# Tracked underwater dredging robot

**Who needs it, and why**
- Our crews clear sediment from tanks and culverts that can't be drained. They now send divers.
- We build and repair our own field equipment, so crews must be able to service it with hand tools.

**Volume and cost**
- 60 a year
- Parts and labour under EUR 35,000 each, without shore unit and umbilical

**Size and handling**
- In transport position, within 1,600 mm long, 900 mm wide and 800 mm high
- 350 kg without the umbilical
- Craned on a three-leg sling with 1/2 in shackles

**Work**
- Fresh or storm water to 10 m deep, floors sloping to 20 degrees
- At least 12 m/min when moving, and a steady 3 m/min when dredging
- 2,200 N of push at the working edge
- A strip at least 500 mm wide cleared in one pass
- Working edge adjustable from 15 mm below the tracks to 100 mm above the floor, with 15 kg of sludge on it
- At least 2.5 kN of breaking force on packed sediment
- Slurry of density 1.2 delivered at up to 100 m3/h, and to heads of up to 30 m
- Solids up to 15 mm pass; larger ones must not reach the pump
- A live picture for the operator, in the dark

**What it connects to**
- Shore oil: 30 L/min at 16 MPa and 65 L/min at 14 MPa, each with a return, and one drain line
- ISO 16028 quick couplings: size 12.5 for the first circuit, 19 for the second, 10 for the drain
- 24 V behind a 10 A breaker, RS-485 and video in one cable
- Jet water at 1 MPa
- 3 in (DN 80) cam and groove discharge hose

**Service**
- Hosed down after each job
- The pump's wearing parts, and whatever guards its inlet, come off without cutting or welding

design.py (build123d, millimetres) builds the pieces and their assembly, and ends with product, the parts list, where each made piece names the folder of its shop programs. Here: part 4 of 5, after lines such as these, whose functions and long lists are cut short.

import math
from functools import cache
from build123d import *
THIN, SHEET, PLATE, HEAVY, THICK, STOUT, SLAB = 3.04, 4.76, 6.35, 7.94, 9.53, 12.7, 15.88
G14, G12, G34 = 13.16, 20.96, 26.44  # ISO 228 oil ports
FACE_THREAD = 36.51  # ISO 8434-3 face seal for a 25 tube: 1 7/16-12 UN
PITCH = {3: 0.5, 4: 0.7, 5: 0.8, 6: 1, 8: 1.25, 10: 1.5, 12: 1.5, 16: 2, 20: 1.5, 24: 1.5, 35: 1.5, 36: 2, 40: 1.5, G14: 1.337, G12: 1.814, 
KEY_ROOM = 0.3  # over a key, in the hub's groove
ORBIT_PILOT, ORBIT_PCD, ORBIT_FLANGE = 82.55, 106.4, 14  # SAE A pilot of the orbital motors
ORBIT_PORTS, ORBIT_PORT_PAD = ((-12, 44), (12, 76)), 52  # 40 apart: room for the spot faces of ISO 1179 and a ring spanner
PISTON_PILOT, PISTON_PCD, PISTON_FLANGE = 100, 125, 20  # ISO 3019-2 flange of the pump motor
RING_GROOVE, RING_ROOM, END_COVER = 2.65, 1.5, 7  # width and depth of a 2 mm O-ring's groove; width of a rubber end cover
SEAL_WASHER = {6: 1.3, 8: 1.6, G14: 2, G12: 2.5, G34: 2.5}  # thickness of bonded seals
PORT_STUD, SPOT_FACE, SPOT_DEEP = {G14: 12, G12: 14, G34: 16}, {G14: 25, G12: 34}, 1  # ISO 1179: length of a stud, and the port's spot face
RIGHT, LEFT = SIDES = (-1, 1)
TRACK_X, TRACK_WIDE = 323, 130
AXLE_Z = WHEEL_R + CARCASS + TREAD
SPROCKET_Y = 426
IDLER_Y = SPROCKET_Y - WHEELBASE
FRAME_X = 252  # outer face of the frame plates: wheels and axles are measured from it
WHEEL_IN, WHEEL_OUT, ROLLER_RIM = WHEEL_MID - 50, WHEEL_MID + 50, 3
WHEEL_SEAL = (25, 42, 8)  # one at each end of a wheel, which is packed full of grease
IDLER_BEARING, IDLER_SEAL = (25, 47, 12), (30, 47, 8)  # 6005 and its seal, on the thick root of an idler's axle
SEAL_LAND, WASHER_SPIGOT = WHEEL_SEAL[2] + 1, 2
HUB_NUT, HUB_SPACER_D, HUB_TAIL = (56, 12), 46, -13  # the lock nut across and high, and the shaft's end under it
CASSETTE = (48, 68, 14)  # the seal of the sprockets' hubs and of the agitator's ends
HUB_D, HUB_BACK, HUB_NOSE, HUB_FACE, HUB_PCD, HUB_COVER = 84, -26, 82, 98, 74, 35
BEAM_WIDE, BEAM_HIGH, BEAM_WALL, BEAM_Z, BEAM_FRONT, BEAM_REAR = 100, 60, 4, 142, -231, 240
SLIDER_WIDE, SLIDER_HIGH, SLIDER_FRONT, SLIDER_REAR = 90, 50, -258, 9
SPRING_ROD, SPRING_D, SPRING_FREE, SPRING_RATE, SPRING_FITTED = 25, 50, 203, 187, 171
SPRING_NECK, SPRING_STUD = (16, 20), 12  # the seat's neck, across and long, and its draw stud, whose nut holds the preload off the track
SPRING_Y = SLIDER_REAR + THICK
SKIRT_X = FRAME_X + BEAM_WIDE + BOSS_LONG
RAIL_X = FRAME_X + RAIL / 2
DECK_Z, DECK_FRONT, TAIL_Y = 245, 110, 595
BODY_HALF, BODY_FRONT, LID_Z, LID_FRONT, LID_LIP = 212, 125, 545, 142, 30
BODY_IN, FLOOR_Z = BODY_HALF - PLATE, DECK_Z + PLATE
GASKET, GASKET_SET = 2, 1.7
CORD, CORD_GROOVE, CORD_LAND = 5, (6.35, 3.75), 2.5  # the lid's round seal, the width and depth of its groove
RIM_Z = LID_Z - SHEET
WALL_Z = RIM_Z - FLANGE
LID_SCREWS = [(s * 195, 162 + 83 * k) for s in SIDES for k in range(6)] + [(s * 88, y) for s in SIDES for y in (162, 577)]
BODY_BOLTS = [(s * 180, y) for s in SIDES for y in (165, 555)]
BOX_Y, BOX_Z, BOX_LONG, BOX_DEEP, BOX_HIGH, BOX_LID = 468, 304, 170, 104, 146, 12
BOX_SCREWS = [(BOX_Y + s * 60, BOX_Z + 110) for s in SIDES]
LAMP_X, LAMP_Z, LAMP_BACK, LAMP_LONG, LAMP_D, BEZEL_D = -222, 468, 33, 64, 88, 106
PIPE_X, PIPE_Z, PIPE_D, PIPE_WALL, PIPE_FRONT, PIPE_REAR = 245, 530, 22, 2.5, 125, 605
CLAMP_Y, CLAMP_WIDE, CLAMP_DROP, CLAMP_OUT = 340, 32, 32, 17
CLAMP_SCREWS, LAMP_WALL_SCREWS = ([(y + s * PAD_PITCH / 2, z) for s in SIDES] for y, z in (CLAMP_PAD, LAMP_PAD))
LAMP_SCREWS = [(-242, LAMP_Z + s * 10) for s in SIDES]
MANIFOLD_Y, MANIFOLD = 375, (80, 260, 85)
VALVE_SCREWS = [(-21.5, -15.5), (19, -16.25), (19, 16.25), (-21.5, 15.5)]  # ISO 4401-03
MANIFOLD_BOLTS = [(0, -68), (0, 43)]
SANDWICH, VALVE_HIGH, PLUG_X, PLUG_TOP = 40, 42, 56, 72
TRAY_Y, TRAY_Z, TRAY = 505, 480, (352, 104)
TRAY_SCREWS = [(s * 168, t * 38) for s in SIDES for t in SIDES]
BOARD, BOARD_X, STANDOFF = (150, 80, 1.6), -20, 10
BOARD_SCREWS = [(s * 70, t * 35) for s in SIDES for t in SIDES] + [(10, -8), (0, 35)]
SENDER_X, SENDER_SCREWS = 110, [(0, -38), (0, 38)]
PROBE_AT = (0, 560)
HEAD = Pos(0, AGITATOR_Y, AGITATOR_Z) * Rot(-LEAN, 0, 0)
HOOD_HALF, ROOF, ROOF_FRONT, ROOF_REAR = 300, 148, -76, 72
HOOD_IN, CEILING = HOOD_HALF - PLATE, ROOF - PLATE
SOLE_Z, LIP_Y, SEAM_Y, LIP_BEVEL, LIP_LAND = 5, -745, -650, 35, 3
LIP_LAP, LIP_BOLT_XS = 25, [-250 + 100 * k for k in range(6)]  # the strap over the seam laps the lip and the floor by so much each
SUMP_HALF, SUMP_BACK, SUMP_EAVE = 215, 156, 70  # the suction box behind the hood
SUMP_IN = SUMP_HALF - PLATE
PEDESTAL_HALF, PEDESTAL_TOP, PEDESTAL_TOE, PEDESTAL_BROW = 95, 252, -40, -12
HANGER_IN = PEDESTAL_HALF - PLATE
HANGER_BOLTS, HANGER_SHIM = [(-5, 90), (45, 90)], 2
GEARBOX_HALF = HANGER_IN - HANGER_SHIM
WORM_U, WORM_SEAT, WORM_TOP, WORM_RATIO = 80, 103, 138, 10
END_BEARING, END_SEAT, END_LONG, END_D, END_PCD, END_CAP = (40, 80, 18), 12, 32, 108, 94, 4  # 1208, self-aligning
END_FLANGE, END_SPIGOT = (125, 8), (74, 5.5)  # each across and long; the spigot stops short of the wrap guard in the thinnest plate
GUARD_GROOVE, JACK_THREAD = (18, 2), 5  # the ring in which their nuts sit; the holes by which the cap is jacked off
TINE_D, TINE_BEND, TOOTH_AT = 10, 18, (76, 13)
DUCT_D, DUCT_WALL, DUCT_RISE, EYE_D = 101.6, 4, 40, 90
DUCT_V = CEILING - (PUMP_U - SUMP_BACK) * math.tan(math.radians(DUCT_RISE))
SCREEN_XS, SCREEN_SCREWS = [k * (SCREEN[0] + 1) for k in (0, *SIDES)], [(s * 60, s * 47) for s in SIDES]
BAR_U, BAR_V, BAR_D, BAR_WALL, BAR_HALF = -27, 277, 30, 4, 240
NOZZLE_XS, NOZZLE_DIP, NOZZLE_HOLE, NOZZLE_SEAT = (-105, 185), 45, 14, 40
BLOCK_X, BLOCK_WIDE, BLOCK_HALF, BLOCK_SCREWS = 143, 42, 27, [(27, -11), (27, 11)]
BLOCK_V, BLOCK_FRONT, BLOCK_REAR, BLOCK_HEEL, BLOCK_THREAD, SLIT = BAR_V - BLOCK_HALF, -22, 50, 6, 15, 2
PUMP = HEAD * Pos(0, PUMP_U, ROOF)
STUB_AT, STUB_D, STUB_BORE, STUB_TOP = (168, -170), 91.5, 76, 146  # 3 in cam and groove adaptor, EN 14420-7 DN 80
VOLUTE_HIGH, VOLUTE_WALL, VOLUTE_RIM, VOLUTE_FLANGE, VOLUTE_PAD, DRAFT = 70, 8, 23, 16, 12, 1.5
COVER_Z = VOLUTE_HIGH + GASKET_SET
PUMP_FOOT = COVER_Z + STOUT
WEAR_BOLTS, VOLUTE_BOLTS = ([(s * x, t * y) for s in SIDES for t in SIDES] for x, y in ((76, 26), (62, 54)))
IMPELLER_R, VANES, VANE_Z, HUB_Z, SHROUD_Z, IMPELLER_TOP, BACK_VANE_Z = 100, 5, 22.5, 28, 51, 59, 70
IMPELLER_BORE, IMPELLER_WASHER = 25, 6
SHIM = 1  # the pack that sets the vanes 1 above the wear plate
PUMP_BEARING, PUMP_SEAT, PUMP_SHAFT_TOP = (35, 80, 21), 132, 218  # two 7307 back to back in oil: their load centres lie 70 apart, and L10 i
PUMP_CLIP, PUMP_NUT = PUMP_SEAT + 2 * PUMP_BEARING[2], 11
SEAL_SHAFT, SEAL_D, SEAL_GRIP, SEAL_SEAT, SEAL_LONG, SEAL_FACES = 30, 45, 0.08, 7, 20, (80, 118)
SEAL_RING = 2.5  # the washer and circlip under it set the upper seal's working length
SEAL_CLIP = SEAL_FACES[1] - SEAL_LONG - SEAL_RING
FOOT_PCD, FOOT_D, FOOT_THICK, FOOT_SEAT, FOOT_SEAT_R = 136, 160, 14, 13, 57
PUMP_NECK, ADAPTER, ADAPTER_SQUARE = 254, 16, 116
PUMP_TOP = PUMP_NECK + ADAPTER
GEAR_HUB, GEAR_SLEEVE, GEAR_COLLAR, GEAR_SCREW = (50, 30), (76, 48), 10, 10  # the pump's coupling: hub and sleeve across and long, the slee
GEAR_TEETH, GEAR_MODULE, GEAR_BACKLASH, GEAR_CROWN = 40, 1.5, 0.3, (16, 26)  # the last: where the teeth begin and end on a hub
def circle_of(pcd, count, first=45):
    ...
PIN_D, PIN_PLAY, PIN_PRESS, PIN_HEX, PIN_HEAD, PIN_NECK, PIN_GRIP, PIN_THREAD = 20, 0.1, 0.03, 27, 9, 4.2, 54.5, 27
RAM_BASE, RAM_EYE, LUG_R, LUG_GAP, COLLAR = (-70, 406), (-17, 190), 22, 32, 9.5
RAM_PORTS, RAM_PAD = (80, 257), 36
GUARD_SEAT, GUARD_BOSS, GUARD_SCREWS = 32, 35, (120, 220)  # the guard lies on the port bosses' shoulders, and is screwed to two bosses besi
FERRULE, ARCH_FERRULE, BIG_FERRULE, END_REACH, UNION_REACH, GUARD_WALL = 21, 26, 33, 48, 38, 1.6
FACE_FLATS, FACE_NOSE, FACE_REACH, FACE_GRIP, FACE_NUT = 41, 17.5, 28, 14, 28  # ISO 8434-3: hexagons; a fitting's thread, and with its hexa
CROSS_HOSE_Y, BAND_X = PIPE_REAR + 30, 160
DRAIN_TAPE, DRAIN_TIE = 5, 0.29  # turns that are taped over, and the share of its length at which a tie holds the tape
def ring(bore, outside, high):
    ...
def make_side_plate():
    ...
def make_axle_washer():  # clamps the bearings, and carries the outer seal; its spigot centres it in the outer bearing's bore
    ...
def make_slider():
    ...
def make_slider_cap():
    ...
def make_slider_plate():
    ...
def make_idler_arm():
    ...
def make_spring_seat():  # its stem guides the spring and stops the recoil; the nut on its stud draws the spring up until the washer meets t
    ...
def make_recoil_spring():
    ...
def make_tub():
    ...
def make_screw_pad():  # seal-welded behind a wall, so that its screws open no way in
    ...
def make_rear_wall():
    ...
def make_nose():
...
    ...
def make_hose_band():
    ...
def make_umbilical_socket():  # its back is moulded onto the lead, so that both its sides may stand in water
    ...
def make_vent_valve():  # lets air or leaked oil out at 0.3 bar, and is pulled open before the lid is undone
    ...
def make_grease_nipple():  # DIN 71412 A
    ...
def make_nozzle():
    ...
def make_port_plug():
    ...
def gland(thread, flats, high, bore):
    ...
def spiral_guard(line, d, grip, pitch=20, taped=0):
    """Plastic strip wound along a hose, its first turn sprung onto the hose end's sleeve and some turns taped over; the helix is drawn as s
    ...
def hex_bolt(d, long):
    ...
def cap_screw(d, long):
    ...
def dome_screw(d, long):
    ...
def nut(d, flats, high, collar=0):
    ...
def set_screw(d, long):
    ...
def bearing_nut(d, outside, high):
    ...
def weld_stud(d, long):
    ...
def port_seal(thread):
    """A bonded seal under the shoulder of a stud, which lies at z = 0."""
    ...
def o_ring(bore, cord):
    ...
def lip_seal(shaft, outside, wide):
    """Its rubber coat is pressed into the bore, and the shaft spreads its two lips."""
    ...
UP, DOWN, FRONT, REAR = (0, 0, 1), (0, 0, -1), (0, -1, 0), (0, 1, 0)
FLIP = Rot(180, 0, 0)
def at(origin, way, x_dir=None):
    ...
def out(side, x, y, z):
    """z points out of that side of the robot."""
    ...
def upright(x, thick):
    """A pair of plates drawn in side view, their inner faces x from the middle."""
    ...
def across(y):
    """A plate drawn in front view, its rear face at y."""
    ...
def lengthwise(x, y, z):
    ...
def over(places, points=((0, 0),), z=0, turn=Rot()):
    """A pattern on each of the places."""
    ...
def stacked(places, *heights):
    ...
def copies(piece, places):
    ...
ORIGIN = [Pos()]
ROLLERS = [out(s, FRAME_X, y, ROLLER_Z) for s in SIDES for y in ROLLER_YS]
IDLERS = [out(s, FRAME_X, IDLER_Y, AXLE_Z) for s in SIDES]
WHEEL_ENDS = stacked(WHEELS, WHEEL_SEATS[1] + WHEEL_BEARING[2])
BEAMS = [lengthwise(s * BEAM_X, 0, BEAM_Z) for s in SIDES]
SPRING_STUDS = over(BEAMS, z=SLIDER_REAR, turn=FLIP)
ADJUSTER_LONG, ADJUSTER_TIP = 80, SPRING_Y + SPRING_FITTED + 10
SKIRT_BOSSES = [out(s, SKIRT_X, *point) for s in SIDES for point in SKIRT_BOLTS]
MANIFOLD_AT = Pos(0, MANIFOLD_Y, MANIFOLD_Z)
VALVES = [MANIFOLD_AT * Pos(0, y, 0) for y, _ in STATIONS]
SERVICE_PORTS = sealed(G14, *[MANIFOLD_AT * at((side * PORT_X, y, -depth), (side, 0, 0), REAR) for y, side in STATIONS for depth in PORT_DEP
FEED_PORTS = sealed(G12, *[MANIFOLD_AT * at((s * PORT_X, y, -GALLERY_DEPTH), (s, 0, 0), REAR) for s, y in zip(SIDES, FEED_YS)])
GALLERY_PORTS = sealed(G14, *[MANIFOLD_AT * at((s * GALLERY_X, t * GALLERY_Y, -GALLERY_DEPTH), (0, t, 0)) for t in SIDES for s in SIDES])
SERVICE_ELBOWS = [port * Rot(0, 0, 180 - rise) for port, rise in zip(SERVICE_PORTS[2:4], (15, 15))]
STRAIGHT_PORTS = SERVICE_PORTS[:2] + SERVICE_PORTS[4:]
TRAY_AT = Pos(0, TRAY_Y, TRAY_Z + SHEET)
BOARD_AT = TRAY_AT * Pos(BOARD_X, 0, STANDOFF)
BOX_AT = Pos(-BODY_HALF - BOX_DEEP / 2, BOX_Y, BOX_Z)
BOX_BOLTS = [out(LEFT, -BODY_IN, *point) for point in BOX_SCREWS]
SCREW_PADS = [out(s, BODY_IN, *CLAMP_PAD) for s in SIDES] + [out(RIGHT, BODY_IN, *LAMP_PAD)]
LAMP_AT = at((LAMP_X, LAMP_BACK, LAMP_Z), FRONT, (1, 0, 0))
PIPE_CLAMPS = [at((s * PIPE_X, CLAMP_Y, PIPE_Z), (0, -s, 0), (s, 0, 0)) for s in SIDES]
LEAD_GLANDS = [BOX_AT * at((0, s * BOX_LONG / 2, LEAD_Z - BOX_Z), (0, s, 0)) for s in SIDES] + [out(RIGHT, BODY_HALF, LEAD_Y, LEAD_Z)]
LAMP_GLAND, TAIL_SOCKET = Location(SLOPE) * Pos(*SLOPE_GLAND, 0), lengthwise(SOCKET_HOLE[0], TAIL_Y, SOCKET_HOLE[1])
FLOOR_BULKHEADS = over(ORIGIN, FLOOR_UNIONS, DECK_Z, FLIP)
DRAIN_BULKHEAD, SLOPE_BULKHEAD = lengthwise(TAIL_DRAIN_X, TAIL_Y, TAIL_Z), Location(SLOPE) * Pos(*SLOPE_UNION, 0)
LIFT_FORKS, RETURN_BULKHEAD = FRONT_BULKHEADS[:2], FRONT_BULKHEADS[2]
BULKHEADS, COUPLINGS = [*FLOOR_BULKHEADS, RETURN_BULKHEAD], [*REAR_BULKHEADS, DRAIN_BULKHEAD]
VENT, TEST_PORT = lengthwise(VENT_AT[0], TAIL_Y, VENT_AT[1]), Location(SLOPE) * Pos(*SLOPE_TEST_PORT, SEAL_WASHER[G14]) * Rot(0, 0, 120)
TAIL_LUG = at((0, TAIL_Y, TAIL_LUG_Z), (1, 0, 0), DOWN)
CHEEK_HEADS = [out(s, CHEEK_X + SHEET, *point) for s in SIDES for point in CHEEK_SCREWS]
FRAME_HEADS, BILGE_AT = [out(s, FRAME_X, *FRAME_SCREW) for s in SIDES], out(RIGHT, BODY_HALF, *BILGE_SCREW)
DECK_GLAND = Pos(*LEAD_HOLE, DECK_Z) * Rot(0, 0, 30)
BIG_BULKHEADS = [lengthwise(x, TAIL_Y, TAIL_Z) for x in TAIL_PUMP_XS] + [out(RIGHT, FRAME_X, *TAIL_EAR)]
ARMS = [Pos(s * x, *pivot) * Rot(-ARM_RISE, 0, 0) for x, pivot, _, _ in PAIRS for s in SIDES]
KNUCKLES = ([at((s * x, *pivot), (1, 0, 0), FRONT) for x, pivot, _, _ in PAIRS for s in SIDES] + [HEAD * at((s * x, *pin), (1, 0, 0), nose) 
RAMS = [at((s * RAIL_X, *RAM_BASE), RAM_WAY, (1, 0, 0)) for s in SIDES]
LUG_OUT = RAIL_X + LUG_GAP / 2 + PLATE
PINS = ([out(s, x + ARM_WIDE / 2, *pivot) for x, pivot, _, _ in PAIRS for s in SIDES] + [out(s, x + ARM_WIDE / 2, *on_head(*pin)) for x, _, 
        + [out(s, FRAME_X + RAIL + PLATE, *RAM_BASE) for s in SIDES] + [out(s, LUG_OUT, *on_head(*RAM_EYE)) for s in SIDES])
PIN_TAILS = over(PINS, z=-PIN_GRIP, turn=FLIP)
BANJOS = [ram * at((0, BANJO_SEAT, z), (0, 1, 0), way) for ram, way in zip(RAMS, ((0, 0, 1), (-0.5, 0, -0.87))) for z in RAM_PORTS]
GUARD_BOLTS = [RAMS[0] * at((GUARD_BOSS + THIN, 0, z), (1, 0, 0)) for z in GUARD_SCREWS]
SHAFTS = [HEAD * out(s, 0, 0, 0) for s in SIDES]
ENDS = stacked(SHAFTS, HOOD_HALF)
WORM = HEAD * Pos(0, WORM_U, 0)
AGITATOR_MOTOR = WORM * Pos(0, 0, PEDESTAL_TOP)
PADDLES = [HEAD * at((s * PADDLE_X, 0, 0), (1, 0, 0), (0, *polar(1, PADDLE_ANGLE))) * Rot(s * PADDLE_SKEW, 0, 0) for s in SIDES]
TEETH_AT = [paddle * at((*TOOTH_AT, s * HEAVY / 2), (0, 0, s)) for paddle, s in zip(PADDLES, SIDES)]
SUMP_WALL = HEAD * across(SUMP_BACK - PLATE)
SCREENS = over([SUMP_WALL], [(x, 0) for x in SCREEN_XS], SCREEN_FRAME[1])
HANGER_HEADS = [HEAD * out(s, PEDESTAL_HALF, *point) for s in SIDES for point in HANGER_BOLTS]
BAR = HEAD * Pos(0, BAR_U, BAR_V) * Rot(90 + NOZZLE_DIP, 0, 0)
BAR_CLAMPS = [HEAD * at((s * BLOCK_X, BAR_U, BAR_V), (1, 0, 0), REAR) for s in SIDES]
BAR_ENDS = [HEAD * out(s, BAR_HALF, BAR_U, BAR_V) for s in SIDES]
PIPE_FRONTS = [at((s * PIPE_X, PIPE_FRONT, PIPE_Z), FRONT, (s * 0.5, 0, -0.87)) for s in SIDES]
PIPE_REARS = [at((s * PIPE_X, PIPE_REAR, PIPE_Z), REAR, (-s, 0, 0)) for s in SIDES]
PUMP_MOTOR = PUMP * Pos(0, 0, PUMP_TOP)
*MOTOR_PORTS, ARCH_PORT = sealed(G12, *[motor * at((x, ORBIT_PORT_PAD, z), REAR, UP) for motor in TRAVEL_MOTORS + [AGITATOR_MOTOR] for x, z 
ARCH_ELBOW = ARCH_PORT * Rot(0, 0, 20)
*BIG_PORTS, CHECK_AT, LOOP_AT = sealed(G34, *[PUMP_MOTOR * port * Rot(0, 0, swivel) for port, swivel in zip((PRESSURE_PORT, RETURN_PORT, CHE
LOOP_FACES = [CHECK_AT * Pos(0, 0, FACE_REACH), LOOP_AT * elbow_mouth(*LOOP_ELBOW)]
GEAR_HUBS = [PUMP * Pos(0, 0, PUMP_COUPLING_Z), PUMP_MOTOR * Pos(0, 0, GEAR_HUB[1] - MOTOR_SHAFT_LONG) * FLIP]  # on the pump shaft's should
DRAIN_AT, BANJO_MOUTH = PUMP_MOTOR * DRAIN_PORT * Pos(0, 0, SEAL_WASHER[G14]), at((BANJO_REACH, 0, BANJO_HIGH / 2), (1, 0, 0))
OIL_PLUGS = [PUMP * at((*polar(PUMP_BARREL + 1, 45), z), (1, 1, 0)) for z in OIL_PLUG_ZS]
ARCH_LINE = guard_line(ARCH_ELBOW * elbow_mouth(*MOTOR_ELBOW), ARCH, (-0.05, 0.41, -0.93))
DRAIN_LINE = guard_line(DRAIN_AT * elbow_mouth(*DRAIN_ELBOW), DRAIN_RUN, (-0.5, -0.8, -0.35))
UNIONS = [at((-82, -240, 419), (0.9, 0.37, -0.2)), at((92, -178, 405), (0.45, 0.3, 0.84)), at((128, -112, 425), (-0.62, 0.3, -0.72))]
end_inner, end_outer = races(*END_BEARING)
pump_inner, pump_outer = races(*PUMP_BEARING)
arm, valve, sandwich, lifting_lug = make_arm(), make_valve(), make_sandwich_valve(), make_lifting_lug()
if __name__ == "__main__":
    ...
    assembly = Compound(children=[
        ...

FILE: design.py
        *copies(make_axle_washer(), WHEEL_ENDS),  # Axle washer
        *copies(lip_seal(*WHEEL_SEAL), stacked(ROLLERS, WHEEL_IN, WHEEL_OUT - WHEEL_SEAL[2]) + stacked(IDLERS, WHEEL_OUT - WHEEL_SEAL[2])),  # Wheel seal
        *copies(lip_seal(*IDLER_SEAL), stacked(IDLERS, WHEEL_IN)),  # Idler seal
        *copies(ring(8.4, 16, SEAL_WASHER[8]), stacked(WHEEL_ENDS, SEAL_LAND)),  # Axle bolt seal
        *copies(hex_bolt(8, 25), stacked(WHEEL_ENDS, SEAL_LAND + SEAL_WASHER[8])),  # Axle bolt
        *copies(make_slider(), stacked(BEAMS, SLIDER_FRONT)),  # Slider
        *copies(make_slider_cap(), stacked(BEAMS, SLIDER_REAR)),  # Slider cap
        *copies(make_slider_plate(), stacked(BEAMS, SLIDER_FRONT - SLAB)),  # Slider plate
        *copies(make_idler_arm(), upright(FRAME_X - THICK, SLAB)),  # Idler arm
        *copies(make_recoil_spring(), stacked(BEAMS, SPRING_Y)),  # Recoil spring
        *copies(make_spring_seat(), stacked(BEAMS, SPRING_Y)),  # Spring seat
        *copies(ring(13, 24, 2.5), SPRING_STUDS),  # Spring washer
        *copies(nut(SPRING_STUD, 18, 10.8, 3.6), stacked(SPRING_STUDS, 2.5)),  # Spring nut
        *copies(set_screw(16, ADJUSTER_LONG), stacked(BEAMS, ADJUSTER_TIP + ADJUSTER_LONG)),  # Adjuster
        *copies(nut(16, 24, 8), stacked(BEAMS, BEAM_REAR + SLAB)),  # Adjuster nut
        *copies(make_track(), [Pos(s * TRACK_X, (SPROCKET_Y + IDLER_Y) / 2, AXLE_Z) for s in SIDES]),  # Track
        *copies(make_side_plate(), upright(SKIRT_X, SHEET)),  # Side plate
        *copies(hex_bolt(8, 16), stacked(SKIRT_BOSSES, SHEET)),  # Side plate bolt
        Pos() * make_tub(),  # Tub-1
        across(TAIL_Y) * make_rear_wall(),  # Rear wall-1
        Pos() * make_front_wall(),  # Front wall-1
        Pos() * make_nose(),  # Nose-1
        Pos(0, 0, WALL_Z) * make_lid_flange(),  # Lid flange-1
        Pos() * make_right_cheek(),  # Right cheek-1
        Pos() * make_left_cheek(),  # Left cheek-1
        *copies(dome_screw(6, 6), CHEEK_HEADS),  # Cheek screw
        *copies(hex_bolt(6, 8), FRAME_HEADS),  # Frame screw
        BILGE_AT * ring(6.4, 12, SEAL_WASHER[6]),  # Bilge washer-1
        BILGE_AT * Pos(0, 0, SEAL_WASHER[6]) * dome_screw(6, 8),  # Bilge screw-1
        TAIL_LUG * lifting_lug,  # Tail lug-1
        *copies(make_tray_ledge(), [Pos(0, TRAY_Y, TRAY_Z - PLATE) * Rot(0, 0, a) for a in (180, 0)]),  # Tray ledge
        *copies(make_screw_pad(), SCREW_PADS),  # Screw pad
        *copies(hex_bolt(8, 20), over(ORIGIN, BODY_BOLTS, DECK_Z - SHEET, FLIP)),  # Body bolt
        Pos(0, 0, RIM_Z - CORD_GROOVE[1] / 2) * make_lid_gasket(),  # Lid gasket-1
        Pos(0, 0, LID_Z) * make_lid(),  # Lid-1
        *copies(ring(8.4, 16, SEAL_WASHER[8]), over(ORIGIN, LID_SCREWS, LID_Z) + over([Pos(0, MANIFOLD_Y, 0)], MANIFOLD_BOLTS, DECK_Z, FLIP)),  # Sealing washer
        *copies(dome_screw(8, 14), over(ORIGIN, LID_SCREWS, LID_Z + SEAL_WASHER[8])),  # Lid screw
        MANIFOLD_AT * make_manifold(),  # Manifold-1
        *copies(hex_bolt(8, 16), over([Pos(0, MANIFOLD_Y, 0)], MANIFOLD_BOLTS, DECK_Z - SEAL_WASHER[8], FLIP)),  # Manifold bolt
        *copies(make_port_plug(), GALLERY_PORTS),  # Gallery plug
        VALVES[1] * sandwich,  # Relief valve-1
        *copies(sandwich, VALVES[2:] + VALVES[:1]),  # Counterbalance valve
        VALVES[0] * Pos(0, 0, SANDWICH) * valve,  # Lift valve-1
        VALVES[1] * Pos(0, 0, SANDWICH) * valve,  # Agitator valve-1
        *copies(valve, stacked(VALVES[2:], SANDWICH)),  # Proportional valve
        *copies(cap_screw(5, 90), over(VALVES, VALVE_SCREWS, SANDWICH + VALVE_HIGH)),  # Valve screw
        *copies(hose_end(G14, 19, FERRULE, END_REACH), STRAIGHT_PORTS),  # Service hose end
        *copies(elbow(SERVICE_ELBOW, 19, 14, FERRULE, thread=G14), SERVICE_ELBOWS),  # Service elbow
        *copies(hose_end(G12, 27, FERRULE, END_REACH), MOTOR_PORTS + FEED_PORTS),  # Motor hose end
        *copies(port_seal(G12), [*MOTOR_PORTS, *FEED_PORTS, ARCH_PORT]),  # Motor port seal
        *copies(bulkhead(24, 32, FERRULE), BULKHEADS),  # Bulkhead union
        COUPLINGS[0] * bulkhead(24, 32, FERRULE, nipple=12.5),  # Umbilical coupling-1
        COUPLINGS[1] * bulkhead(24, 32, FERRULE, coupler=12.5),  # Return coupling-1
        COUPLINGS[2] * bulkhead(24, 32, FERRULE, nipple=10),  # Drain coupling-1
        *copies(bulkhead(24, 32, FERRULE, FORK), LIFT_FORKS),  # Bulkhead fork
        SLOPE_BULKHEAD * bulkhead(24, 32, FERRULE, [KNEE], ARCH_FERRULE),  # Bulkhead reducer-1
        VENT * make_vent_valve(),  # Vent valve-1
        *copies(nut(24, 32, 7), over(FLOOR_BULKHEADS, z=-PLATE, turn=FLIP) + over([RETURN_BULKHEAD, *COUPLINGS, *LIFT_FORKS, SLOPE_BULKHEAD, VENT], z=-SHEET, turn=FLIP)),  # Bulkhead nut
        TEST_PORT * elbow(TEST_ELBOW, 17, 11, 15, thread=G14),  # Test elbow-1
        BIG_BULKHEADS[0] * bulkhead(36, 46, BIG_FERRULE, coupler=19),  # Large return coupling-1
        BIG_BULKHEADS[1] * bulkhead(36, 46, BIG_FERRULE, nipple=19),  # Large bulkhead union-1
        BIG_BULKHEADS[2] * bulkhead(36, 46, BIG_FERRULE, [JET_KNEE]),  # Jet water union-1
        *copies(nut(36, 46, 8), over(BIG_BULKHEADS[:2], z=-SHEET, turn=FLIP) + over(BIG_BULKHEADS[2:], z=-HEAVY, turn=FLIP)),  # Large bulkhead nut
        Pos(0, TRAY_Y, TRAY_Z) * make_tray(),  # Tray-1
        *copies(cap_screw(5, 10), over([TRAY_AT], TRAY_SCREWS)),  # Tray screw
        *copies(make_standoff(), over([BOARD_AT], BOARD_SCREWS, -STANDOFF)),  # Standoff
        BOARD_AT * make_driver_board(),  # Driver board-1
        *copies(cap_screw(3, 6), over([BOARD_AT], BOARD_SCREWS, BOARD[2])),  # Board screw

        TRAY_AT * Pos(SENDER_X, 0, 0) * make_video_sender(),  # Video sender-1
        *copies(cap_screw(4, 6), over([TRAY_AT * Pos(SENDER_X, 0, 0)], SENDER_SCREWS, 2)),  # Sender screw
        Pos(*PROBE_AT, FLOOR_Z) * make_leak_probe(),  # Leak probe-1
        BOX_AT * make_side_box(),  # Side box-1
        BOX_AT * Pos(0, 0, BOX_HIGH) * make_box_lid(),  # Side box lid-1
        *copies(cap_screw(4, 16), over([BOX_AT], BOX_CORNERS, BOX_HIGH + BOX_LID - 4)),  # Box lid screw
        *copies(ring(6.4, 12, SEAL_WASHER[6]), BOX_BOLTS),  # Box washer
        *copies(hex_bolt(6, 16), stacked(BOX_BOLTS, SEAL_WASHER[6])),  # Box bolt
        *copies(gland(20, 24, 14, 11.5), [*LEAD_GLANDS, DECK_GLAND]),  # Lead gland
        TAIL_SOCKET * make_umbilical_socket(),  # Umbilical socket-1
        TAIL_SOCKET * Pos(0, 0, -SHEET) * FLIP * nut(20, 26, 6),  # Socket nut-1
        LAMP_GLAND * gland(12, 15, 10, 6.5),  # Lamp gland-1
        Pos() * make_lamp_bracket(),  # Lamp bracket-1
        LAMP_AT * make_lamp(),  # Lamp-1
        LAMP_AT * Pos(0, 0, LAMP_LONG - 9) * make_lamp_face(),  # Lamp face-1
        LAMP_AT * Pos(0, 0, LAMP_LONG - 6) * make_lamp_leds(),  # Lamp lights-1
        *copies(hex_bolt(6, 12), [lengthwise(x, LAMP_BACK + SHEET, z) for x, z in LAMP_SCREWS]),  # Lamp bolt
        *copies(hex_bolt(6, 20), [out(RIGHT, BODY_HALF + SHEET, *point) for point in LAMP_WALL_SCREWS]),  # Bracket bolt
        *copies(make_side_pipe(), [lengthwise(s * PIPE_X, PIPE_FRONT, PIPE_Z) for s in SIDES]),  # Side pipe
        *copies(make_pipe_clamp(), PIPE_CLAMPS),  # Pipe clamp
        *copies(cap_screw(6, 65), [out(s, PIPE_X + CLAMP_OUT, *point) for s in SIDES for point in CLAMP_SCREWS]),  # Pipe clamp screw
        *copies(elbow(PIPE_END, 30, 20, 32, socket=14), PIPE_FRONTS),  # Pipe hose end
        PIPE_REARS[0] * elbow(PIPE_ELBOW, 30, 22, 32, socket=14, branch=BRANCH),  # Pipe tee-1
        PIPE_REARS[1] * elbow(PIPE_ELBOW, 30, 22, 32, socket=14),  # Pipe elbow-1
        *copies(make_hose_band(), [out(s, BAND_X, CROSS_HOSE_Y, PIPE_Z) for s in SIDES]),  # Hose band
        ARMS[0] * arm,  # Beige arm-1
        *copies(arm, ARMS[1:]),  # Arm
        *copies(make_bush(), KNUCKLES),  # Bush
        *copies(make_pivot_pin(), PINS),  # Pivot pin
        *copies(make_grease_nipple(), stacked(PINS, PIN_HEAD)),  # Grease nipple
        *copies(make_pin_collar(), stacked(PIN_TAILS[10:], -COLLAR)),  # Pin collar
        *copies(ring(17, 30, 3), PIN_TAILS),  # Pin washer
        *copies(nut(16, 24, 14.8, 4.8), stacked(PIN_TAILS, 3)),  # Pin nut
        *copies(make_ram_barrel(), RAMS),  # Cylinder barrel
        *copies(make_ram_rod(), RAMS),  # Cylinder rod
        RAMS[0] * make_ram_guard(),  # Cylinder guard-1
        *copies(hex_bolt(8, 12), GUARD_BOLTS),  # Guard bolt
        *copies(port_seal(G14), [*BANJOS, *GALLERY_PORTS, *SERVICE_PORTS, TEST_PORT, DRAIN_AT]),  # Port seal
        *copies(make_banjo(), BANJOS),  # Banjo
        *copies(make_banjo_bolt(), stacked(BANJOS, BANJO_HIGH)),  # Banjo bolt
        *copies(make_hood_side(), [HEAD * place for place in upright(HOOD_IN, PLATE)]),  # Hood side
        HEAD * Pos(0, 0, CEILING) * make_roof(),  # Roof-1
        HEAD * make_hood_floor(),  # Hood floor-1
        Pos(0, LIP_Y, SOLE_Z + PLATE - HEAVY) * make_lip(),  # Lip-1
        Pos(0, SEAM_Y, SOLE_Z + PLATE) * make_lip_strap(),  # Lip strap-1
        *copies(hex_bolt(8, 16), over(ORIGIN, [(x, SEAM_Y - LIP_LAP / 2) for x in LIP_BOLT_XS], SOLE_Z + PLATE + THICK)),  # Lip bolt
        *copies(make_hood_wing(), over([HEAD * across(ROOF_REAR)], [(s * (HOOD_IN + SUMP_IN) / 2, 0) for s in SIDES])),  # Hood wing
        *copies(make_sump_side(), [HEAD * place for place in upright(SUMP_IN, PLATE)]),  # Sump side
        *copies(make_sump_lid(), [HEAD * at((s * (SUMP_HALF + PEDESTAL_HALF) / 2, ROOF_REAR, CEILING), Vector(1, 0, 0).cross(SUMP_SLOPE), (1, 0, 0)) for s in SIDES]),  # Sump lid
        *copies(make_hanger(), [HEAD * place for place in upright(HANGER_IN, PLATE)]),  # Hanger
        HEAD * make_pedestal(),  # Pedestal-1
        AGITATOR_MOTOR * Pos(0, 0, -PLATE - SLAB) * make_motor_ring(),  # Motor ring-1
        *copies(make_pedestal_side(), [HEAD * place for place in upright(HANGER_IN, PLATE)]),  # Pedestal side
        *copies(make_hood_lug(), [HEAD * place for x in (LUG_OUT - PLATE, RAIL_X - LUG_GAP / 2 - PLATE) for place in upright(x, PLATE)]),  # Hood lug
        HEAD * Pos(0, SUMP_BACK, DUCT_V) * Rot(DUCT_RISE, 0, 0) * make_duct(),  # Duct-1
        *copies(make_bar_bracket(), [HEAD * at((s * PEDESTAL_HALF, BAR_U, BLOCK_V - (PLATE if s == LEFT else 0)), (0, 0, s), (s, 0, 0)) for s in SIDES]),  # Bar bracket
        SUMP_WALL * make_screen_frame(),  # Screen frame-1
        *copies(make_screen(), SCREENS),  # Screen
        *copies(hex_bolt(6, 16), over(SCREENS, SCREEN_SCREWS, HEAVY)),  # Screen bolt
        HEAD * make_gearbox(),  # Gearbox-1
        SHAFTS[1] * make_gearbox_output(),  # Gearbox output-1
        WORM * make_gearbox_worm(),  # Gearbox worm-1
        *copies(ring(10.5, 20, HANGER_SHIM), stacked(HANGER_HEADS, -PLATE - HANGER_SHIM)),  # Gearbox shim
        *copies(hex_bolt(10, 25), HANGER_HEADS),  # Gearbox bolt
        *copies(make_half_shaft(), SHAFTS),  # Half shaft
        *copies(make_shaft_journal(), stacked(ENDS, END_SEAT)),  # Shaft journal
        *copies(make_paddle(), PADDLES),  # Paddle
        *copies(make_paddle_rod(), [paddle * Pos(0, 0, s * (HEAVY + TINE_D) / 2) for paddle, s in zip(PADDLES, SIDES)]),  # Paddle rod
        *copies(hex_bolt(8, 25), stacked(TEETH_AT, 17)),  # Paddle tooth
        *copies(nut(8, 13, 6.8), TEETH_AT),  # Tooth nut
        *copies(make_wrap_guard(), stacked(SHAFTS, HOOD_IN - HEAVY)),  # Wrap guard
        *copies(make_end_housing(), ENDS),  # End housing
        *copies(make_grease_nipple(), [end * Location(END_NIPPLE_AT) for end in ENDS]),  # End nipple
        *copies(lip_seal(*CASSETTE), stacked(ENDS, -END_SPIGOT[1])),  # End seal
        *copies(end_inner, stacked(ENDS, END_SEAT)),  # End bearing inner
        *copies(end_outer, stacked(ENDS, END_SEAT)),  # End bearing outer
        *copies(o_ring(END_BEARING[1], 1.5), stacked(ENDS, END_LONG - 1)),  # End ring
        *copies(make_end_cap(), stacked(ENDS, END_LONG)),  # End cap
        *copies(dome_screw(6, 60), over(ENDS, circle_of(END_PCD, 4), END_LONG + END_CAP)),  # End screw
        *copies(nut(6, 10, 5.2, 1.8), over(SHAFTS, circle_of(END_PCD, 4), HOOD_IN - HEAVY + GUARD_GROOVE[1], FLIP)),  # End nut
        WORM * Pos(0, 0, WORM_SEAT) * make_agitator_coupling(),  # Agitator coupling-1
        AGITATOR_MOTOR * make_agitator_motor(),  # Agitator motor-1
        AGITATOR_MOTOR * make_motor_shaft(),  # Agitator motor shaft-1
        *copies(hex_bolt(10, 35), over([AGITATOR_MOTOR], circle_of(ORBIT_PCD, 4), ORBIT_FLANGE, Rot(0, 0, 30))),  # Agitator motor bolt
        PUMP * make_volute(),  # Volute-1
        *copies(hex_bolt(8, 16), over([PUMP], VOLUTE_BOLTS, -PLATE, FLIP)),  # Volute bolt
        PUMP * Pos(0, 0, VOLUTE_PAD) * make_wear_plate(),  # Wear plate-1
        *copies(weld_stud(8, 30), over([PUMP], WEAR_BOLTS, VOLUTE_PAD)),  # Wear plate bolt
        *copies(nut(8, 13, 6.8, 2.4), over([PUMP], WEAR_BOLTS, -PLATE, FLIP)),  # Wear plate nut
        PUMP * Pos(0, 0, VOLUTE_HIGH - (GASKET - GASKET_SET) / 2) * make_volute_gasket(),  # Volute gasket-1
        PUMP * Pos(0, 0, COVER_Z) * make_volute_cover(),  # Volute cover-1
        PUMP * Pos(*STUB_AT, PUMP_FOOT) * make_discharge_stub(),  # Discharge stub-1
        *copies(hex_bolt(8, 30), over([PUMP], cover_bolts(), PUMP_FOOT)),  # Cover bolt
        PUMP * make_pump_housing(),  # Pump housing-1
        *copies(weld_stud(8, 25), over([PUMP], circle_of(FOOT_PCD, 4, 0), PUMP_FOOT, FLIP)),  # Pump housing bolt
        *copies(nut(8, 13, 6.8, 2.4), over([PUMP], circle_of(FOOT_PCD, 4, 0), PUMP_FOOT + FOOT_SEAT)),  # Pump housing nut
        *copies(set_screw(8, 8), OIL_PLUGS),  # Oil plug
        PUMP * make_seal_plate(),  # Seal plate-1
        PUMP * Pos(0, 0, SEAL_PLATE_RINGS[0][1] + RING_GROOVE / 2) * o_ring(96.5, 2),  # Cover ring-1
        PUMP * Pos(0, 0, SEAL_PLATE_RINGS[1][1] + RING_GROOVE / 2) * o_ring(106.5, 2),  # Seal plate ring-1
        *copies(ring(SEAL_SHAFT + 1.5, SEAL_D + SEAL_GRIP, SEAL_SEAT), stacked([PUMP], *SEAL_FACES)),  # Shaft seal seat
        *copies(ring(SEAL_SHAFT - SEAL_GRIP, SEAL_D - 3, SEAL_LONG), stacked([PUMP * Pos(0, 0, -SEAL_LONG)], *SEAL_FACES)),  # Shaft seal rotor
        PUMP * Pos(0, 0, SEAL_CLIP) * ring(SEAL_SHAFT + 0.1, 42, SEAL_RING),  # Seal washer-1
        PUMP * Pos(0, 0, SEAL_CLIP - 1.5) * ring(SEAL_SHAFT - 1.4, 36, 1.5),  # Shaft circlip-1
        PUMP * make_pump_shaft(),  # Pump shaft-1
        *copies(pump_inner, stacked([PUMP], PUMP_SEAT, PUMP_SEAT + PUMP_BEARING[2])),  # Pump bearing inner
        *copies(pump_outer, stacked([PUMP], PUMP_SEAT, PUMP_SEAT + PUMP_BEARING[2])),  # Pump bearing outer
        PUMP * Pos(0, 0, PUMP_CLIP) * ring(71, 83.5, 2.5),  # Bore circlip-1
        PUMP * Pos(0, 0, PUMP_CLIP) * bearing_nut(PUMP_BEARING[0], 47, PUMP_NUT),  # Pump lock nut-1
        PUMP * shaft_key(*SHAFT_KEYS[0]),  # Impeller key-1
        PUMP * shaft_key(*SHAFT_KEYS[1]),  # Coupling key-1
        PUMP * Pos(0, 0, IMPELLER_TOP) * ring(IMPELLER_BORE, 35, SHIM),  # Impeller shim-1
        PUMP * make_impeller(),  # Impeller-1
        PUMP * Pos(0, 0, HUB_Z) * FLIP * ring(17, 40, IMPELLER_WASHER),  # Impeller washer-1
        PUMP * Pos(0, 0, HUB_Z - IMPELLER_WASHER) * FLIP * nut(16, 24, 14.8, 4.8),  # Impeller nut-1
        *copies(make_coupling_hub(), GEAR_HUBS),  # Coupling hub
        *copies(set_screw(8, 8), stacked([hub * Location(GEAR_SCREW_AT) for hub in GEAR_HUBS], 8 - GEAR_THREAD - KEY_ROOM)),  # Coupling screw
        GEAR_HUBS[0] * Pos(0, 0, GEAR_CROWN[1] + GEAR_COLLAR / 2) * make_pump_coupling(),  # Pump coupling-1
        PUMP * Pos(0, 0, PUMP_NECK) * make_motor_adapter(),  # Motor adapter-1
        *copies(o_ring(PISTON_PILOT, 2), stacked([PUMP], PUMP_NECK + RING_GROOVE / 2, PUMP_TOP - RING_GROOVE / 2)),  # Adapter ring
        PUMP_MOTOR * make_pump_motor(),  # Pump motor-1
        *copies(make_relief_cartridge(), [PUMP_MOTOR * place for place in CARTRIDGES]),  # Relief cartridge
        PUMP_MOTOR * make_motor_shaft(),  # Pump motor shaft-1
        *copies(hex_bolt(10, 50), over([PUMP_MOTOR], circle_of(PISTON_PCD, 4), PISTON_FLANGE)),  # Pump motor bolt
        *copies(elbow(BIG_END, 32, 23, BIG_FERRULE, thread=G34), BIG_PORTS),  # Large hose end
        *copies(port_seal(G34), [*BIG_PORTS, CHECK_AT, LOOP_AT]),  # Large port seal
        LOOP_AT * make_loop_elbow(),  # Loop elbow-1
        CHECK_AT * make_loop_stud(),  # Loop stud-1
        LOOP_FACES[0] * make_loop_tube(),  # Loop tube-1
        *copies(make_loop_sleeve(), LOOP_FACES),  # Loop sleeve
        *copies(make_loop_nut(), LOOP_FACES),  # Loop nut
        ARCH_ELBOW * elbow(MOTOR_ELBOW, 27, 18, ARCH_FERRULE, thread=G12),  # Motor elbow-1
        DRAIN_AT * elbow(DRAIN_ELBOW, 19, 14, FERRULE, thread=G14),  # Drain elbow-1
        Pos() * spiral_guard(ARCH_LINE, 33, ARCH_FERRULE),  # Arch guard-1
        Pos() * spiral_guard(DRAIN_LINE, 29, FERRULE, taped=DRAIN_TAPE),  # Drain guard-1
        at(DRAIN_LINE @ DRAIN_TIE, DRAIN_LINE % DRAIN_TIE) * Pos(0, 0, -2) * ring(28.9, 31, 4),  # Guard tie-1
        *copies(make_hose_union(), UNIONS),  # Hose union
        BAR * make_nozzle_bar(),  # Nozzle bar-1
        *copies(make_nozzle_boss(), over([BAR], [(x, 0) for x in NOZZLE_XS])),  # Nozzle boss
        *copies(make_nozzle(), over([BAR], [(x, 0) for x in NOZZLE_XS], NOZZLE_SEAT)),  # Nozzle
        *copies(make_bar_clamp(), BAR_CLAMPS),  # Bar clamp
        *copies(make_bar_saddle(), BAR_CLAMPS),  # Bar saddle
        *copies(cap_screw(6, 45), [clamp * at((x, -BLOCK_HALF - PLATE, z), FRONT) for clamp in BAR_CLAMPS for x, z in BLOCK_SCREWS]),  # Bar clamp screw
        *copies(elbow(BAR_ELBOW, 38, 22, 34, socket=16), BAR_ENDS),  # Bar elbow
    ])

    # ------------------------------------------------------------ what each piece is
    GREEN, BEIGE, DARK, ZINC, STEEL, RUBBER = "#6c7632 paint", "#dccda8 paint", "#232423 paint", "zinc steel", "steel", "black rubber"
    S235, S355, ALLOY, STAINLESS, IRON = "mild steel S235", "structural steel S355", "alloy steel 42CrMo4", "stainless steel 304", "ductile iron"

    def made(material, finish, *names):
        return {name: {"folder": name.lower().replace(" ", "_"), "material": material, "finish": finish} for name in names}

    def bought(what, finish, *names, **more):
        return {name: {"bought": what, "finish": finish, **more} for name in names}

    def thread(male, d, start, end):
        return {"male": male, "d": d, "pitch": PITCH[d], "from": list(start), "to": list(end)}

    def stud(d, long, start=0):
        return [thread(True, d, (0, 0, -start), (0, 0, -long))]

    def port_stud(d):
        return stud(d, PORT_STUD[d])

    def face_thread(face):
        return [thread(True, FACE_THREAD, (face * Pos(0, 0, -FACE_NOSE)).position, face.position)]

    def ports(d, depth, places):
        return [thread(False, d, place.position, (place * Pos(0, 0, -depth)).position) for place in places]

    CAMERA = "underwater camera 24 V 3 W with a separately wired, isolated LED ring 24 V 12 W"
    GEAR_COUPLING = "flexible curved-tooth gear coupling size 32, 90 N m, carbon-fibre PA sleeve, steel hubs 30 long, keyed bores 25"
    orbit_threads = ports(G12, 14, [at((x, ORBIT_PORT_PAD, z), REAR) for x, z in ORBIT_PORTS])
    pieces = {
        **made(S355, GREEN, "Frame plate", "Deck", "Knuckle", "Ram lug", "Lifting lug", "Idler arm", "Slider plate", "Hood lug", "Lip", "Lip strap", "Paddle", "Half shaft", "Hub housing", "End housing", "End cap", "Motor adapter", "Pin collar",
               "Arm"),
        **made(S235, GREEN, "Belly plate", "Tail plate", "Cross tube", "Rail", "Link stub", "Track beam", "Beam cap", "Blind boss", "Slider", "Slider cap", "Side plate", "Pipe clamp", "Hood side",
               "Roof", "Hood floor", "Hood wing", "Sump side", "Sump lid", "Hanger", "Pedestal", "Motor ring", "Pedestal side", "Duct", "Bar bracket", "Wrap guard", "Discharge stub", "Nozzle bar",
               "Nozzle boss", "Bar clamp", "Bar saddle", "Body bracket", "Bracket gusset", "Screen frame"),
        **made(S235, BEIGE, "Tub", "Front wall", "Nose", "Lid flange", "Right cheek", "Left cheek", "Tray ledge", "Screw pad", "Side pipe", "Cylinder guard"),
        **made(S355, BEIGE, "Lid", "Rear wall"),
        "Beige arm": {"folder": "arm", "material": S355, "finish": BEIGE},
        "Tail lug": {"folder": "lifting_lug", "material": S355, "finish": BEIGE},
        **made(ALLOY, ZINC, "Axle", "Idler axle", "Pivot pin", "Sprocket shaft"),
        **made("steel C45", DARK, "Roller"),
        **made("steel C45", ZINC, "Spring seat"),
        **made(S235, STEEL, "Bearing spacer"),
        **made(S355, STEEL, "Hub spacer"),
        **made(S235, DARK, "Hub cap", "Loop tube"),
        **made(IRON, DARK, "Sprocket", "Idler"),
        **made(IRON, GREEN, "Pump housing"),
        **made(ALLOY, GREEN, "Volute", "Impeller"),  # machined soft, hardened to 45 HRC against the sand, and then ground where they fit
        **made("wear steel 450 HB", GREEN, "Wear plate", "Volute cover"),
        **made("wear steel 450 HB", DARK, "Screen"),
        **made(STAINLESS, "stainless steel", "Lamp bracket", "Paddle rod", "Seal plate", "Axle washer"),
        **made("stainless steel 420", "stainless steel", "Pump shaft", "Shaft journal"),
        **made("phosphor bronze", "bronze", "Bush"),
        **made("aluminium 5052-H32", "aluminium", "Tray"),
        **made("aluminium 6061-T6", "aluminium", "Manifold"),
        **made("rubber NBR", RUBBER, "Volute gasket"),
        **made("FR4", "green", "Driver board"),
        **bought("rubber track 130 x 72 x 30 with iron links and steel cords", RUBBER, "Track", material="rubber NR", grams=8500),
        **bought("orbital oil motor 200 cc 16 MPa", GREEN, "Travel motor", grams=7400, threads=orbit_threads),
        **bought("orbital oil motor 200 cc 16 MPa", STEEL, "Travel motor shaft", grams=430),
        **bought("orbital oil motor 25 cc 16 MPa", GREEN, "Agitator motor", grams=6400, threads=orbit_threads),
        **bought("orbital oil motor 25 cc 16 MPa", STEEL, "Agitator motor shaft", grams=430),

        **bought("bent-axis piston oil motor 28 cc 35 MPa", GREEN, "Pump motor", grams=10000,
                 threads=ports(G34, 15, [PRESSURE_PORT, RETURN_PORT, LOOP_PORT, CHECK_PORT]) + ports(G14, 15, [DRAIN_PORT]) + ports(24, 15, CARTRIDGES)),
        **bought("relief cartridge M24 of the piston motor, 16 MPa", ZINC, "Relief cartridge", grams=200, threads=stud(24, 14)),
        **bought("bent-axis piston oil motor 28 cc 35 MPa", STEEL, "Pump motor shaft", grams=430),
        **bought("worm gearbox 80 centres 10:1 double output", GREEN, "Gearbox", grams=9500, threads=ports(10, 20, [out(s, GEARBOX_HALF, *point) for s in SIDES for point in HANGER_BOLTS])),
        **bought("worm gearbox 80 centres 10:1 double output", STEEL, "Gearbox output", grams=4300),
        **bought("worm gearbox 80 centres 10:1 double output", STEEL, "Gearbox worm", grams=1500),
        **bought("double-cardanic jaw coupling size 28, 95 N m, stainless, keyed bores 25", "stainless steel", "Agitator coupling", grams=1700),
        **bought(GEAR_COUPLING, "black plastic", "Pump coupling", material="PA6", grams=100),
        **bought(GEAR_COUPLING, STEEL, "Coupling hub", grams=400, threads=ports(8, GEAR_THREAD, [Location(GEAR_SCREW_AT)])),
        **bought("shim pack 10.5 x 20, 2 in all", "stainless steel", "Gearbox shim"),
        **bought("oil cylinder 40/22 16 MPa with stop tubes", GREEN, "Cylinder barrel", grams=2900,
                 threads=ports(G14, 15, [at((0, RAM_PAD, z), (0, 1, 0)) for z in RAM_PORTS]) + ports(8, 10, [at((GUARD_BOSS, 0, z), (1, 0, 0)) for z in GUARD_SCREWS])),
        **bought("oil cylinder 40/22 16 MPa with stop tubes", GREEN, "Cylinder rod", grams=1200),
        **bought("stainless ball bearing 6004-2RS", STEEL, "Wheel bearing inner"),
        **bought("stainless ball bearing 6004-2RS", "blackened steel", "Wheel bearing outer"),
        **bought("stainless ball bearing 6005-2RS", STEEL, "Idler bearing inner"),
        **bought("stainless ball bearing 6005-2RS", "blackened steel", "Idler bearing outer"),
        **bought("angular contact ball bearing 7307 BECBP, for pairing", STEEL, "Pump bearing inner", "Pump bearing outer"),
        **bought("self-aligning ball bearing 1208", STEEL, "End bearing inner", "End bearing outer"),
        **bought("taper roller bearing 32008", STEEL, "Hub bearing cone", "Hub bearing cup"),
        **bought("cassette face seal 48 x 68 x 14", RUBBER, "Hub seal", "End seal", material="rubber NBR", grams=70),
        **bought("cassette seal 25 x 42 x 8", RUBBER, "Wheel seal", material="rubber NBR", grams=22),
        **bought("cassette seal 30 x 47 x 8", RUBBER, "Idler seal", material="rubber NBR", grams=25),
        **bought("mechanical seal 30 silicon carbide", STEEL, "Shaft seal seat", "Shaft seal rotor", grams=50),
        **bought("ORING 107x2", RUBBER, "Seal plate ring"),
        **bought("ORING 97x2", RUBBER, "Cover ring"),
        **bought(f"O-ring of {CORD} cord, vulcanised to length", RUBBER, "Lid gasket", material="rubber NBR"),
        **bought("ORING 82x2", RUBBER, "Hub ring"),
        **bought("ORING 80x1.5", RUBBER, "End ring"),
        **bought("ORING 100x2", RUBBER, "Adapter ring"),
        **bought(f"rubber-coated end cover {HUB_COVER} x {END_COVER}", RUBBER, "Hub end cover", material="rubber NBR", grams=12),
        **bought("shim pack DIN 988 25 x 35, 1 in all", "stainless steel", "Impeller shim"),
        **bought("support washer DIN 988 30 x 42 x 2.5", STEEL, "Seal washer"),
        **bought("washer DIN 7349 M16", "stainless steel", "Impeller washer"),
        **bought("self-locking bearing nut KMK 7 M35x1.5", STEEL, "Pump lock nut", threads=[thread(False, 35, (0, 0, 0), (0, 0, PUMP_NUT))]),
        **bought("slotted lock nut with nylon insert GUK M40x1.5", ZINC, "Hub lock nut", threads=[thread(False, 40, (0, 0, 0), (0, 0, HUB_NUT[1]))]),  # torqued from its face, by a four-pin socket
        **bought("circlip DIN 472 80", "blackened steel", "Bore circlip"),
        **bought("circlip DIN 471 30", "blackened steel", "Shaft circlip"),
        **bought("key DIN 6885 8 x 7 x 28", STEEL, "Impeller key", "Coupling key"),
        **bought("4/3 solenoid valve ISO 4401-03 24 V 30 W with 0.5 throttle insert", DARK, "Lift valve", grams=1900),
        **bought("4/3 solenoid valve ISO 4401-03 24 V 30 W with 17 L/min flow regulator insert", DARK, "Agitator valve", grams=1900),
        **bought("4/3 proportional valve ISO 4401-03 24 V 30 W", DARK, "Proportional valve", grams=1900),
        **bought("cross-port relief sandwich plate ISO 4401-03 12 MPa", ZINC, "Relief valve", grams=1200),
        **bought("double counterbalance sandwich plate ISO 4401-03", ZINC, "Counterbalance valve", grams=1200),  # holds each track and the lift, and meters out what overruns
        **bought("stainless relief and vent valve M24, 0.3 bar, with O-ring", "stainless steel", "Vent valve", threads=stud(24, 18)),
        **bought("test elbow G1/4 with check valve and cap", "stainless steel", "Test elbow", threads=port_stud(G14)),
        **bought("grease nipple DIN 71412 A M6", "stainless steel", "Grease nipple", "End nipple", threads=stud(6, 5.5)),
        **bought("port plug G1/4", ZINC, "Gallery plug", threads=port_stud(G14)),
        **bought("crimped hose end G1/4", ZINC, "Service hose end", threads=port_stud(G14)),
        **bought("crimped hose elbow G1/4", ZINC, "Service elbow", threads=port_stud(G14)),
        **bought("crimped hose elbow G1/4", GREEN, "Drain elbow", threads=port_stud(G14)),
        **bought("crimped hose end G1/2", ZINC, "Motor hose end", threads=port_stud(G12)),
        **bought("crimped hose end G3/4, 45 degrees", ZINC, "Large hose end", threads=port_stud(G34)),
        **bought("swivel elbow G3/4 with in-line check valve, face seal end ISO 8434-3 size 25 with O-ring", ZINC, "Loop elbow", threads=port_stud(G34) + face_thread(elbow_mouth(*LOOP_ELBOW))),
        **bought("stud connector G3/4, face seal end ISO 8434-3 size 25 with O-ring", ZINC, "Loop stud", threads=port_stud(G34) + face_thread(Pos(0, 0, FACE_REACH))),
        **bought("braze sleeve ISO 8434-3 size 25", STEEL, "Loop sleeve", material=S235),
        **bought("tube nut ISO 8434-3 size 25", ZINC, "Loop nut", threads=ports(FACE_THREAD, FACE_GRIP, ORIGIN)),
        **bought("bulkhead hose union M24 with O-ring", ZINC, "Bulkhead union", threads=stud(24, 18)),
        **bought("bulkhead quick coupling nipple ISO 16028 size 12.5, M24 with O-ring", ZINC, "Umbilical coupling", threads=stud(24, 18)),
        **bought("bulkhead quick coupler ISO 16028 size 12.5, M24 with O-ring", ZINC, "Return coupling", threads=stud(24, 18)),
        **bought("bulkhead quick coupling nipple ISO 16028 size 10, M24", ZINC, "Drain coupling", threads=stud(24, 18)),
        **bought("bulkhead hose fork M24 with O-ring", ZINC, "Bulkhead fork", threads=stud(24, 18)),
        **bought("bulkhead hose reducer M24, 45 degrees, with O-ring", ZINC, "Bulkhead reducer", threads=stud(24, 18)),
        **bought("crimped hose elbow G1/2", ZINC, "Motor elbow", threads=port_stud(G12)),
        **bought("crimped hose union", ZINC, "Hose union"),
        **bought("crimped hose band 26", "stainless steel", "Hose band"),
        **bought("cable tie", "white plastic", "Guard tie", material="PA6", flexible=True),
        **bought("bulkhead quick coupling nipple ISO 16028 size 19, M36", ZINC, "Large bulkhead union", threads=stud(36, 18)),
        **bought("bulkhead quick coupler ISO 16028 size 19, M36", ZINC, "Large return coupling", threads=stud(36, 18)),
        **bought("bulkhead hose union M36, 60 degrees", ZINC, "Jet water union", threads=stud(36, 18)),
        **bought("bulkhead nut M24x1.5", ZINC, "Bulkhead nut", threads=[thread(False, 24, (0, 0, 0), (0, 0, 7))]),
        **bought("bulkhead nut M36x2", ZINC, "Large bulkhead nut", threads=[thread(False, 36, (0, 0, 0), (0, 0, 8))]),
        **bought("banjo hose end G1/4 with bonded seals", ZINC, "Banjo"),
        **bought("banjo bolt G1/4", "brass", "Banjo bolt", threads=stud(G14, BANJO_SHANK, BANJO_HIGH - 2)),
        **bought("stainless cutting-ring hose elbow 30, 90 degrees", "stainless steel", "Bar elbow"),
        **bought("stainless cutting-ring hose elbow 22, 60 degrees", "stainless steel", "Pipe hose end"),
        **bought("stainless cutting-ring hose elbow 22, 90 degrees", "stainless steel", "Pipe elbow"),
        **bought("stainless cutting-ring hose tee 22", "stainless steel", "Pipe tee"),
        **bought("jet nozzle G1/4", GREEN, "Nozzle", threads=stud(G14, 10)),
        **bought("spiral hose guard 32", "black plastic", "Arch guard", material="HDPE", flexible=True),
        **bought("spiral hose guard 25", "black plastic", "Drain guard", material="HDPE", flexible=True),
        **bought("junction box IP68 170 x 104 x 158 with terminal rail", BEIGE, "Side box", material="aluminium A380", grams=1200,
                 threads=ports(4, 12, over(ORIGIN, BOX_CORNERS, BOX_HIGH)) + ports(6, 12, [out(LEFT, BOX_DEEP / 2, y - BOX_Y, z - BOX_Z) for y, z in BOX_SCREWS])
                 + ports(20, 4, [BOX_AT.inverse() * place for place in LEAD_GLANDS[:2]])),
        **bought("lid of the junction box, with gasket", BEIGE, "Side box lid", material="aluminium A380", grams=280),
        **bought("cable gland M20 IP68", "black plastic", "Lead gland", material="PA6", threads=stud(20, 8)),
        **bought("cable gland M12 IP68, low", "nickel", "Lamp gland", threads=stud(12, 8)),
        **bought("wet-mate socket M20, 8 poles, 24 V 10 A, overmoulded on its lead for flooded spaces", "stainless steel", "Umbilical socket", grams=120, threads=stud(20, 16)),
        **bought("lock nut M20x1.5", "stainless steel", "Socket nut", threads=[thread(False, 20, (0, 0, 0), (0, 0, 6))]),
        **bought(CAMERA, "stainless steel", "Lamp", grams=900, threads=ports(6, 12, over(ORIGIN, [(x - LAMP_X, z - LAMP_Z) for x, z in LAMP_SCREWS], turn=FLIP))),
        **bought(CAMERA, "black plastic", "Lamp face", material="glass", grams=30),
        **bought(CAMERA, "white plastic", "Lamp lights", material="PC", grams=5),
        **bought("twisted-pair video transmitter 24 V 2 W", "aluminium", "Video sender", grams=150),
        **bought("two-wire leak probe for water and oil, adhesive", "black plastic", "Leak probe", grams=10),
        **bought("hexagon spacer M3 x 10, male and female", "brass", "Standoff", threads=stud(3, 5) + [thread(False, 3, (0, 0, STANDOFF), (0, 0, STANDOFF - 7))]),
        **bought("ISO4017 M6x12", "stainless steel", "Lamp bolt"),
        **bought("ISO4017 M6x16", "stainless steel", "Box bolt", "Screen bolt"),
        **bought("ISO4017 M6x20", "stainless steel", "Bracket bolt"),
        **bought("ISO4017 M8x12", "stainless steel", "Guard bolt"),
        **bought("ISO4017 M8x16", GREEN, "Side plate bolt"),
        **bought("ISO4017 M8x16", DARK, "Volute bolt", "Bracket screw", "Lip bolt"),
        **bought("ISO4017 M8x16", ZINC, "Manifold bolt"),
        **bought("ISO4017 M8x20", ZINC, "Body bolt"),
        **bought("ISO4017 M8x25", ZINC, "Axle bolt"),
        **bought("ISO4017 M8x30", GREEN, "Cover bolt"),
        **bought("ISO4017 M8x25", DARK, "Paddle tooth"),
        **bought("weld stud ISO 13918 RD M8 x 25", GREEN, "Pump housing bolt", material=S235, threads=stud(8, 25, 4)),
        **bought("weld stud ISO 13918 RD M8 x 30", GREEN, "Wear plate bolt", material=S235, threads=stud(8, 30, 4)),
        **bought(f"die spring ISO 10243 extra heavy {SPRING_D} x {SPRING_FREE}, free length {SPRING_FREE}, {SPRING_RATE} N/mm, powder coated", "yellow paint", "Recoil spring", grams=1300),
        **bought("ISO4017 M10x25", GREEN, "Gearbox bolt"),
        **bought("ISO4017 M10x25", DARK, "Hub bolt", "Sprocket bolt"),
        **bought("ISO4017 M10x35", GREEN, "Agitator motor bolt"),
        **bought("ISO4017 M10x50", GREEN, "Pump motor bolt"),
        **bought(f"ISO4026 M16x{ADJUSTER_LONG}", ZINC, "Adjuster"),
        **bought("ISO4762 M3x6", ZINC, "Board screw"),
        **bought("ISO4762 M4x6", ZINC, "Sender screw"),
        **bought("ISO4762 M4x16", "stainless steel", "Box lid screw"),
        **bought("ISO4762 M5x10", ZINC, "Tray screw"),
        **bought("ISO4762 M5x90", "blackened steel", "Valve screw"),
        **bought("ISO4762 M6x45", "stainless steel", "Bar clamp screw"),
        **bought("ISO4762 M6x65", GREEN, "Pipe clamp screw"),
        **bought("ISO4762 M10x30", ZINC, "Travel motor screw"),
        **bought("ISO7380 M6x60", GREEN, "End screw"),
        **bought("ISO7380 M6x6", DARK, "Cheek screw"),
        **bought("ISO7380 M6x8", DARK, "Bilge screw"),
        **bought("ISO4017 M6x8", DARK, "Frame screw"),
        **bought("ISO7380 M8x14", DARK, "Lid screw"),
        **bought("ISO4026 M8x8", "stainless steel", "Oil plug", "Coupling screw"),
        **bought("ISO7040 M6", DARK, "End nut"),
        **bought("ISO7040 M8", "stainless steel", "Wear plate nut", "Pump housing nut"),
        **bought("ISO4032 M8", ZINC, "Tooth nut"),
        **bought("lock nut DIN 985 M16", ZINC, "Axle nut", threads=[thread(False, 16, (0, 0, 0), (0, 0, 16))]),
        **bought("ISO4035 M16", ZINC, "Adjuster nut"),
        **bought("ISO7040 M16", DARK, "Pin nut"),
        **bought("ISO7040 M16", "stainless steel", "Impeller nut"),
        **bought("ISO10511 M12x1.5", ZINC, "Spring nut"),
        **bought("ISO7089 M12", ZINC, "Spring washer"),
        **bought("ISO7089 M16", ZINC, "Pin washer"),
        **bought("bonded sealing washer M8", ZINC, "Sealing washer", "Axle bolt seal"),
        **bought("bonded sealing washer M6", ZINC, "Box washer", "Bilge washer"),
        **bought("bonded sealing washer G1/4", ZINC, "Port seal"),
        **bought("bonded sealing washer G1/2", ZINC, "Motor port seal"),
        **bought("bonded sealing washer G3/4", "blackened steel", "Large port seal"),
    }

    pieces["Beam cap"]["threads"] = [thread(False, 16, (0, 0, 0), (0, 0, SLAB))]

    # ------------------------------------------------------------ copies by number
    def nth(number, *names):
        """That copy of each piece, counted from 1."""
        return [f"{name}-{number}" for name in names]

    def lot(count, *names, batch=1):
        """The first so many copies of each piece, or a later batch of as many."""
        return [f"{name}-{(batch - 1) * count + k}" for name in names for k in range(1, count + 1)]

    def some(numbers, *names):
        return [f"{name}-{k}" for name in names for k in numbers]
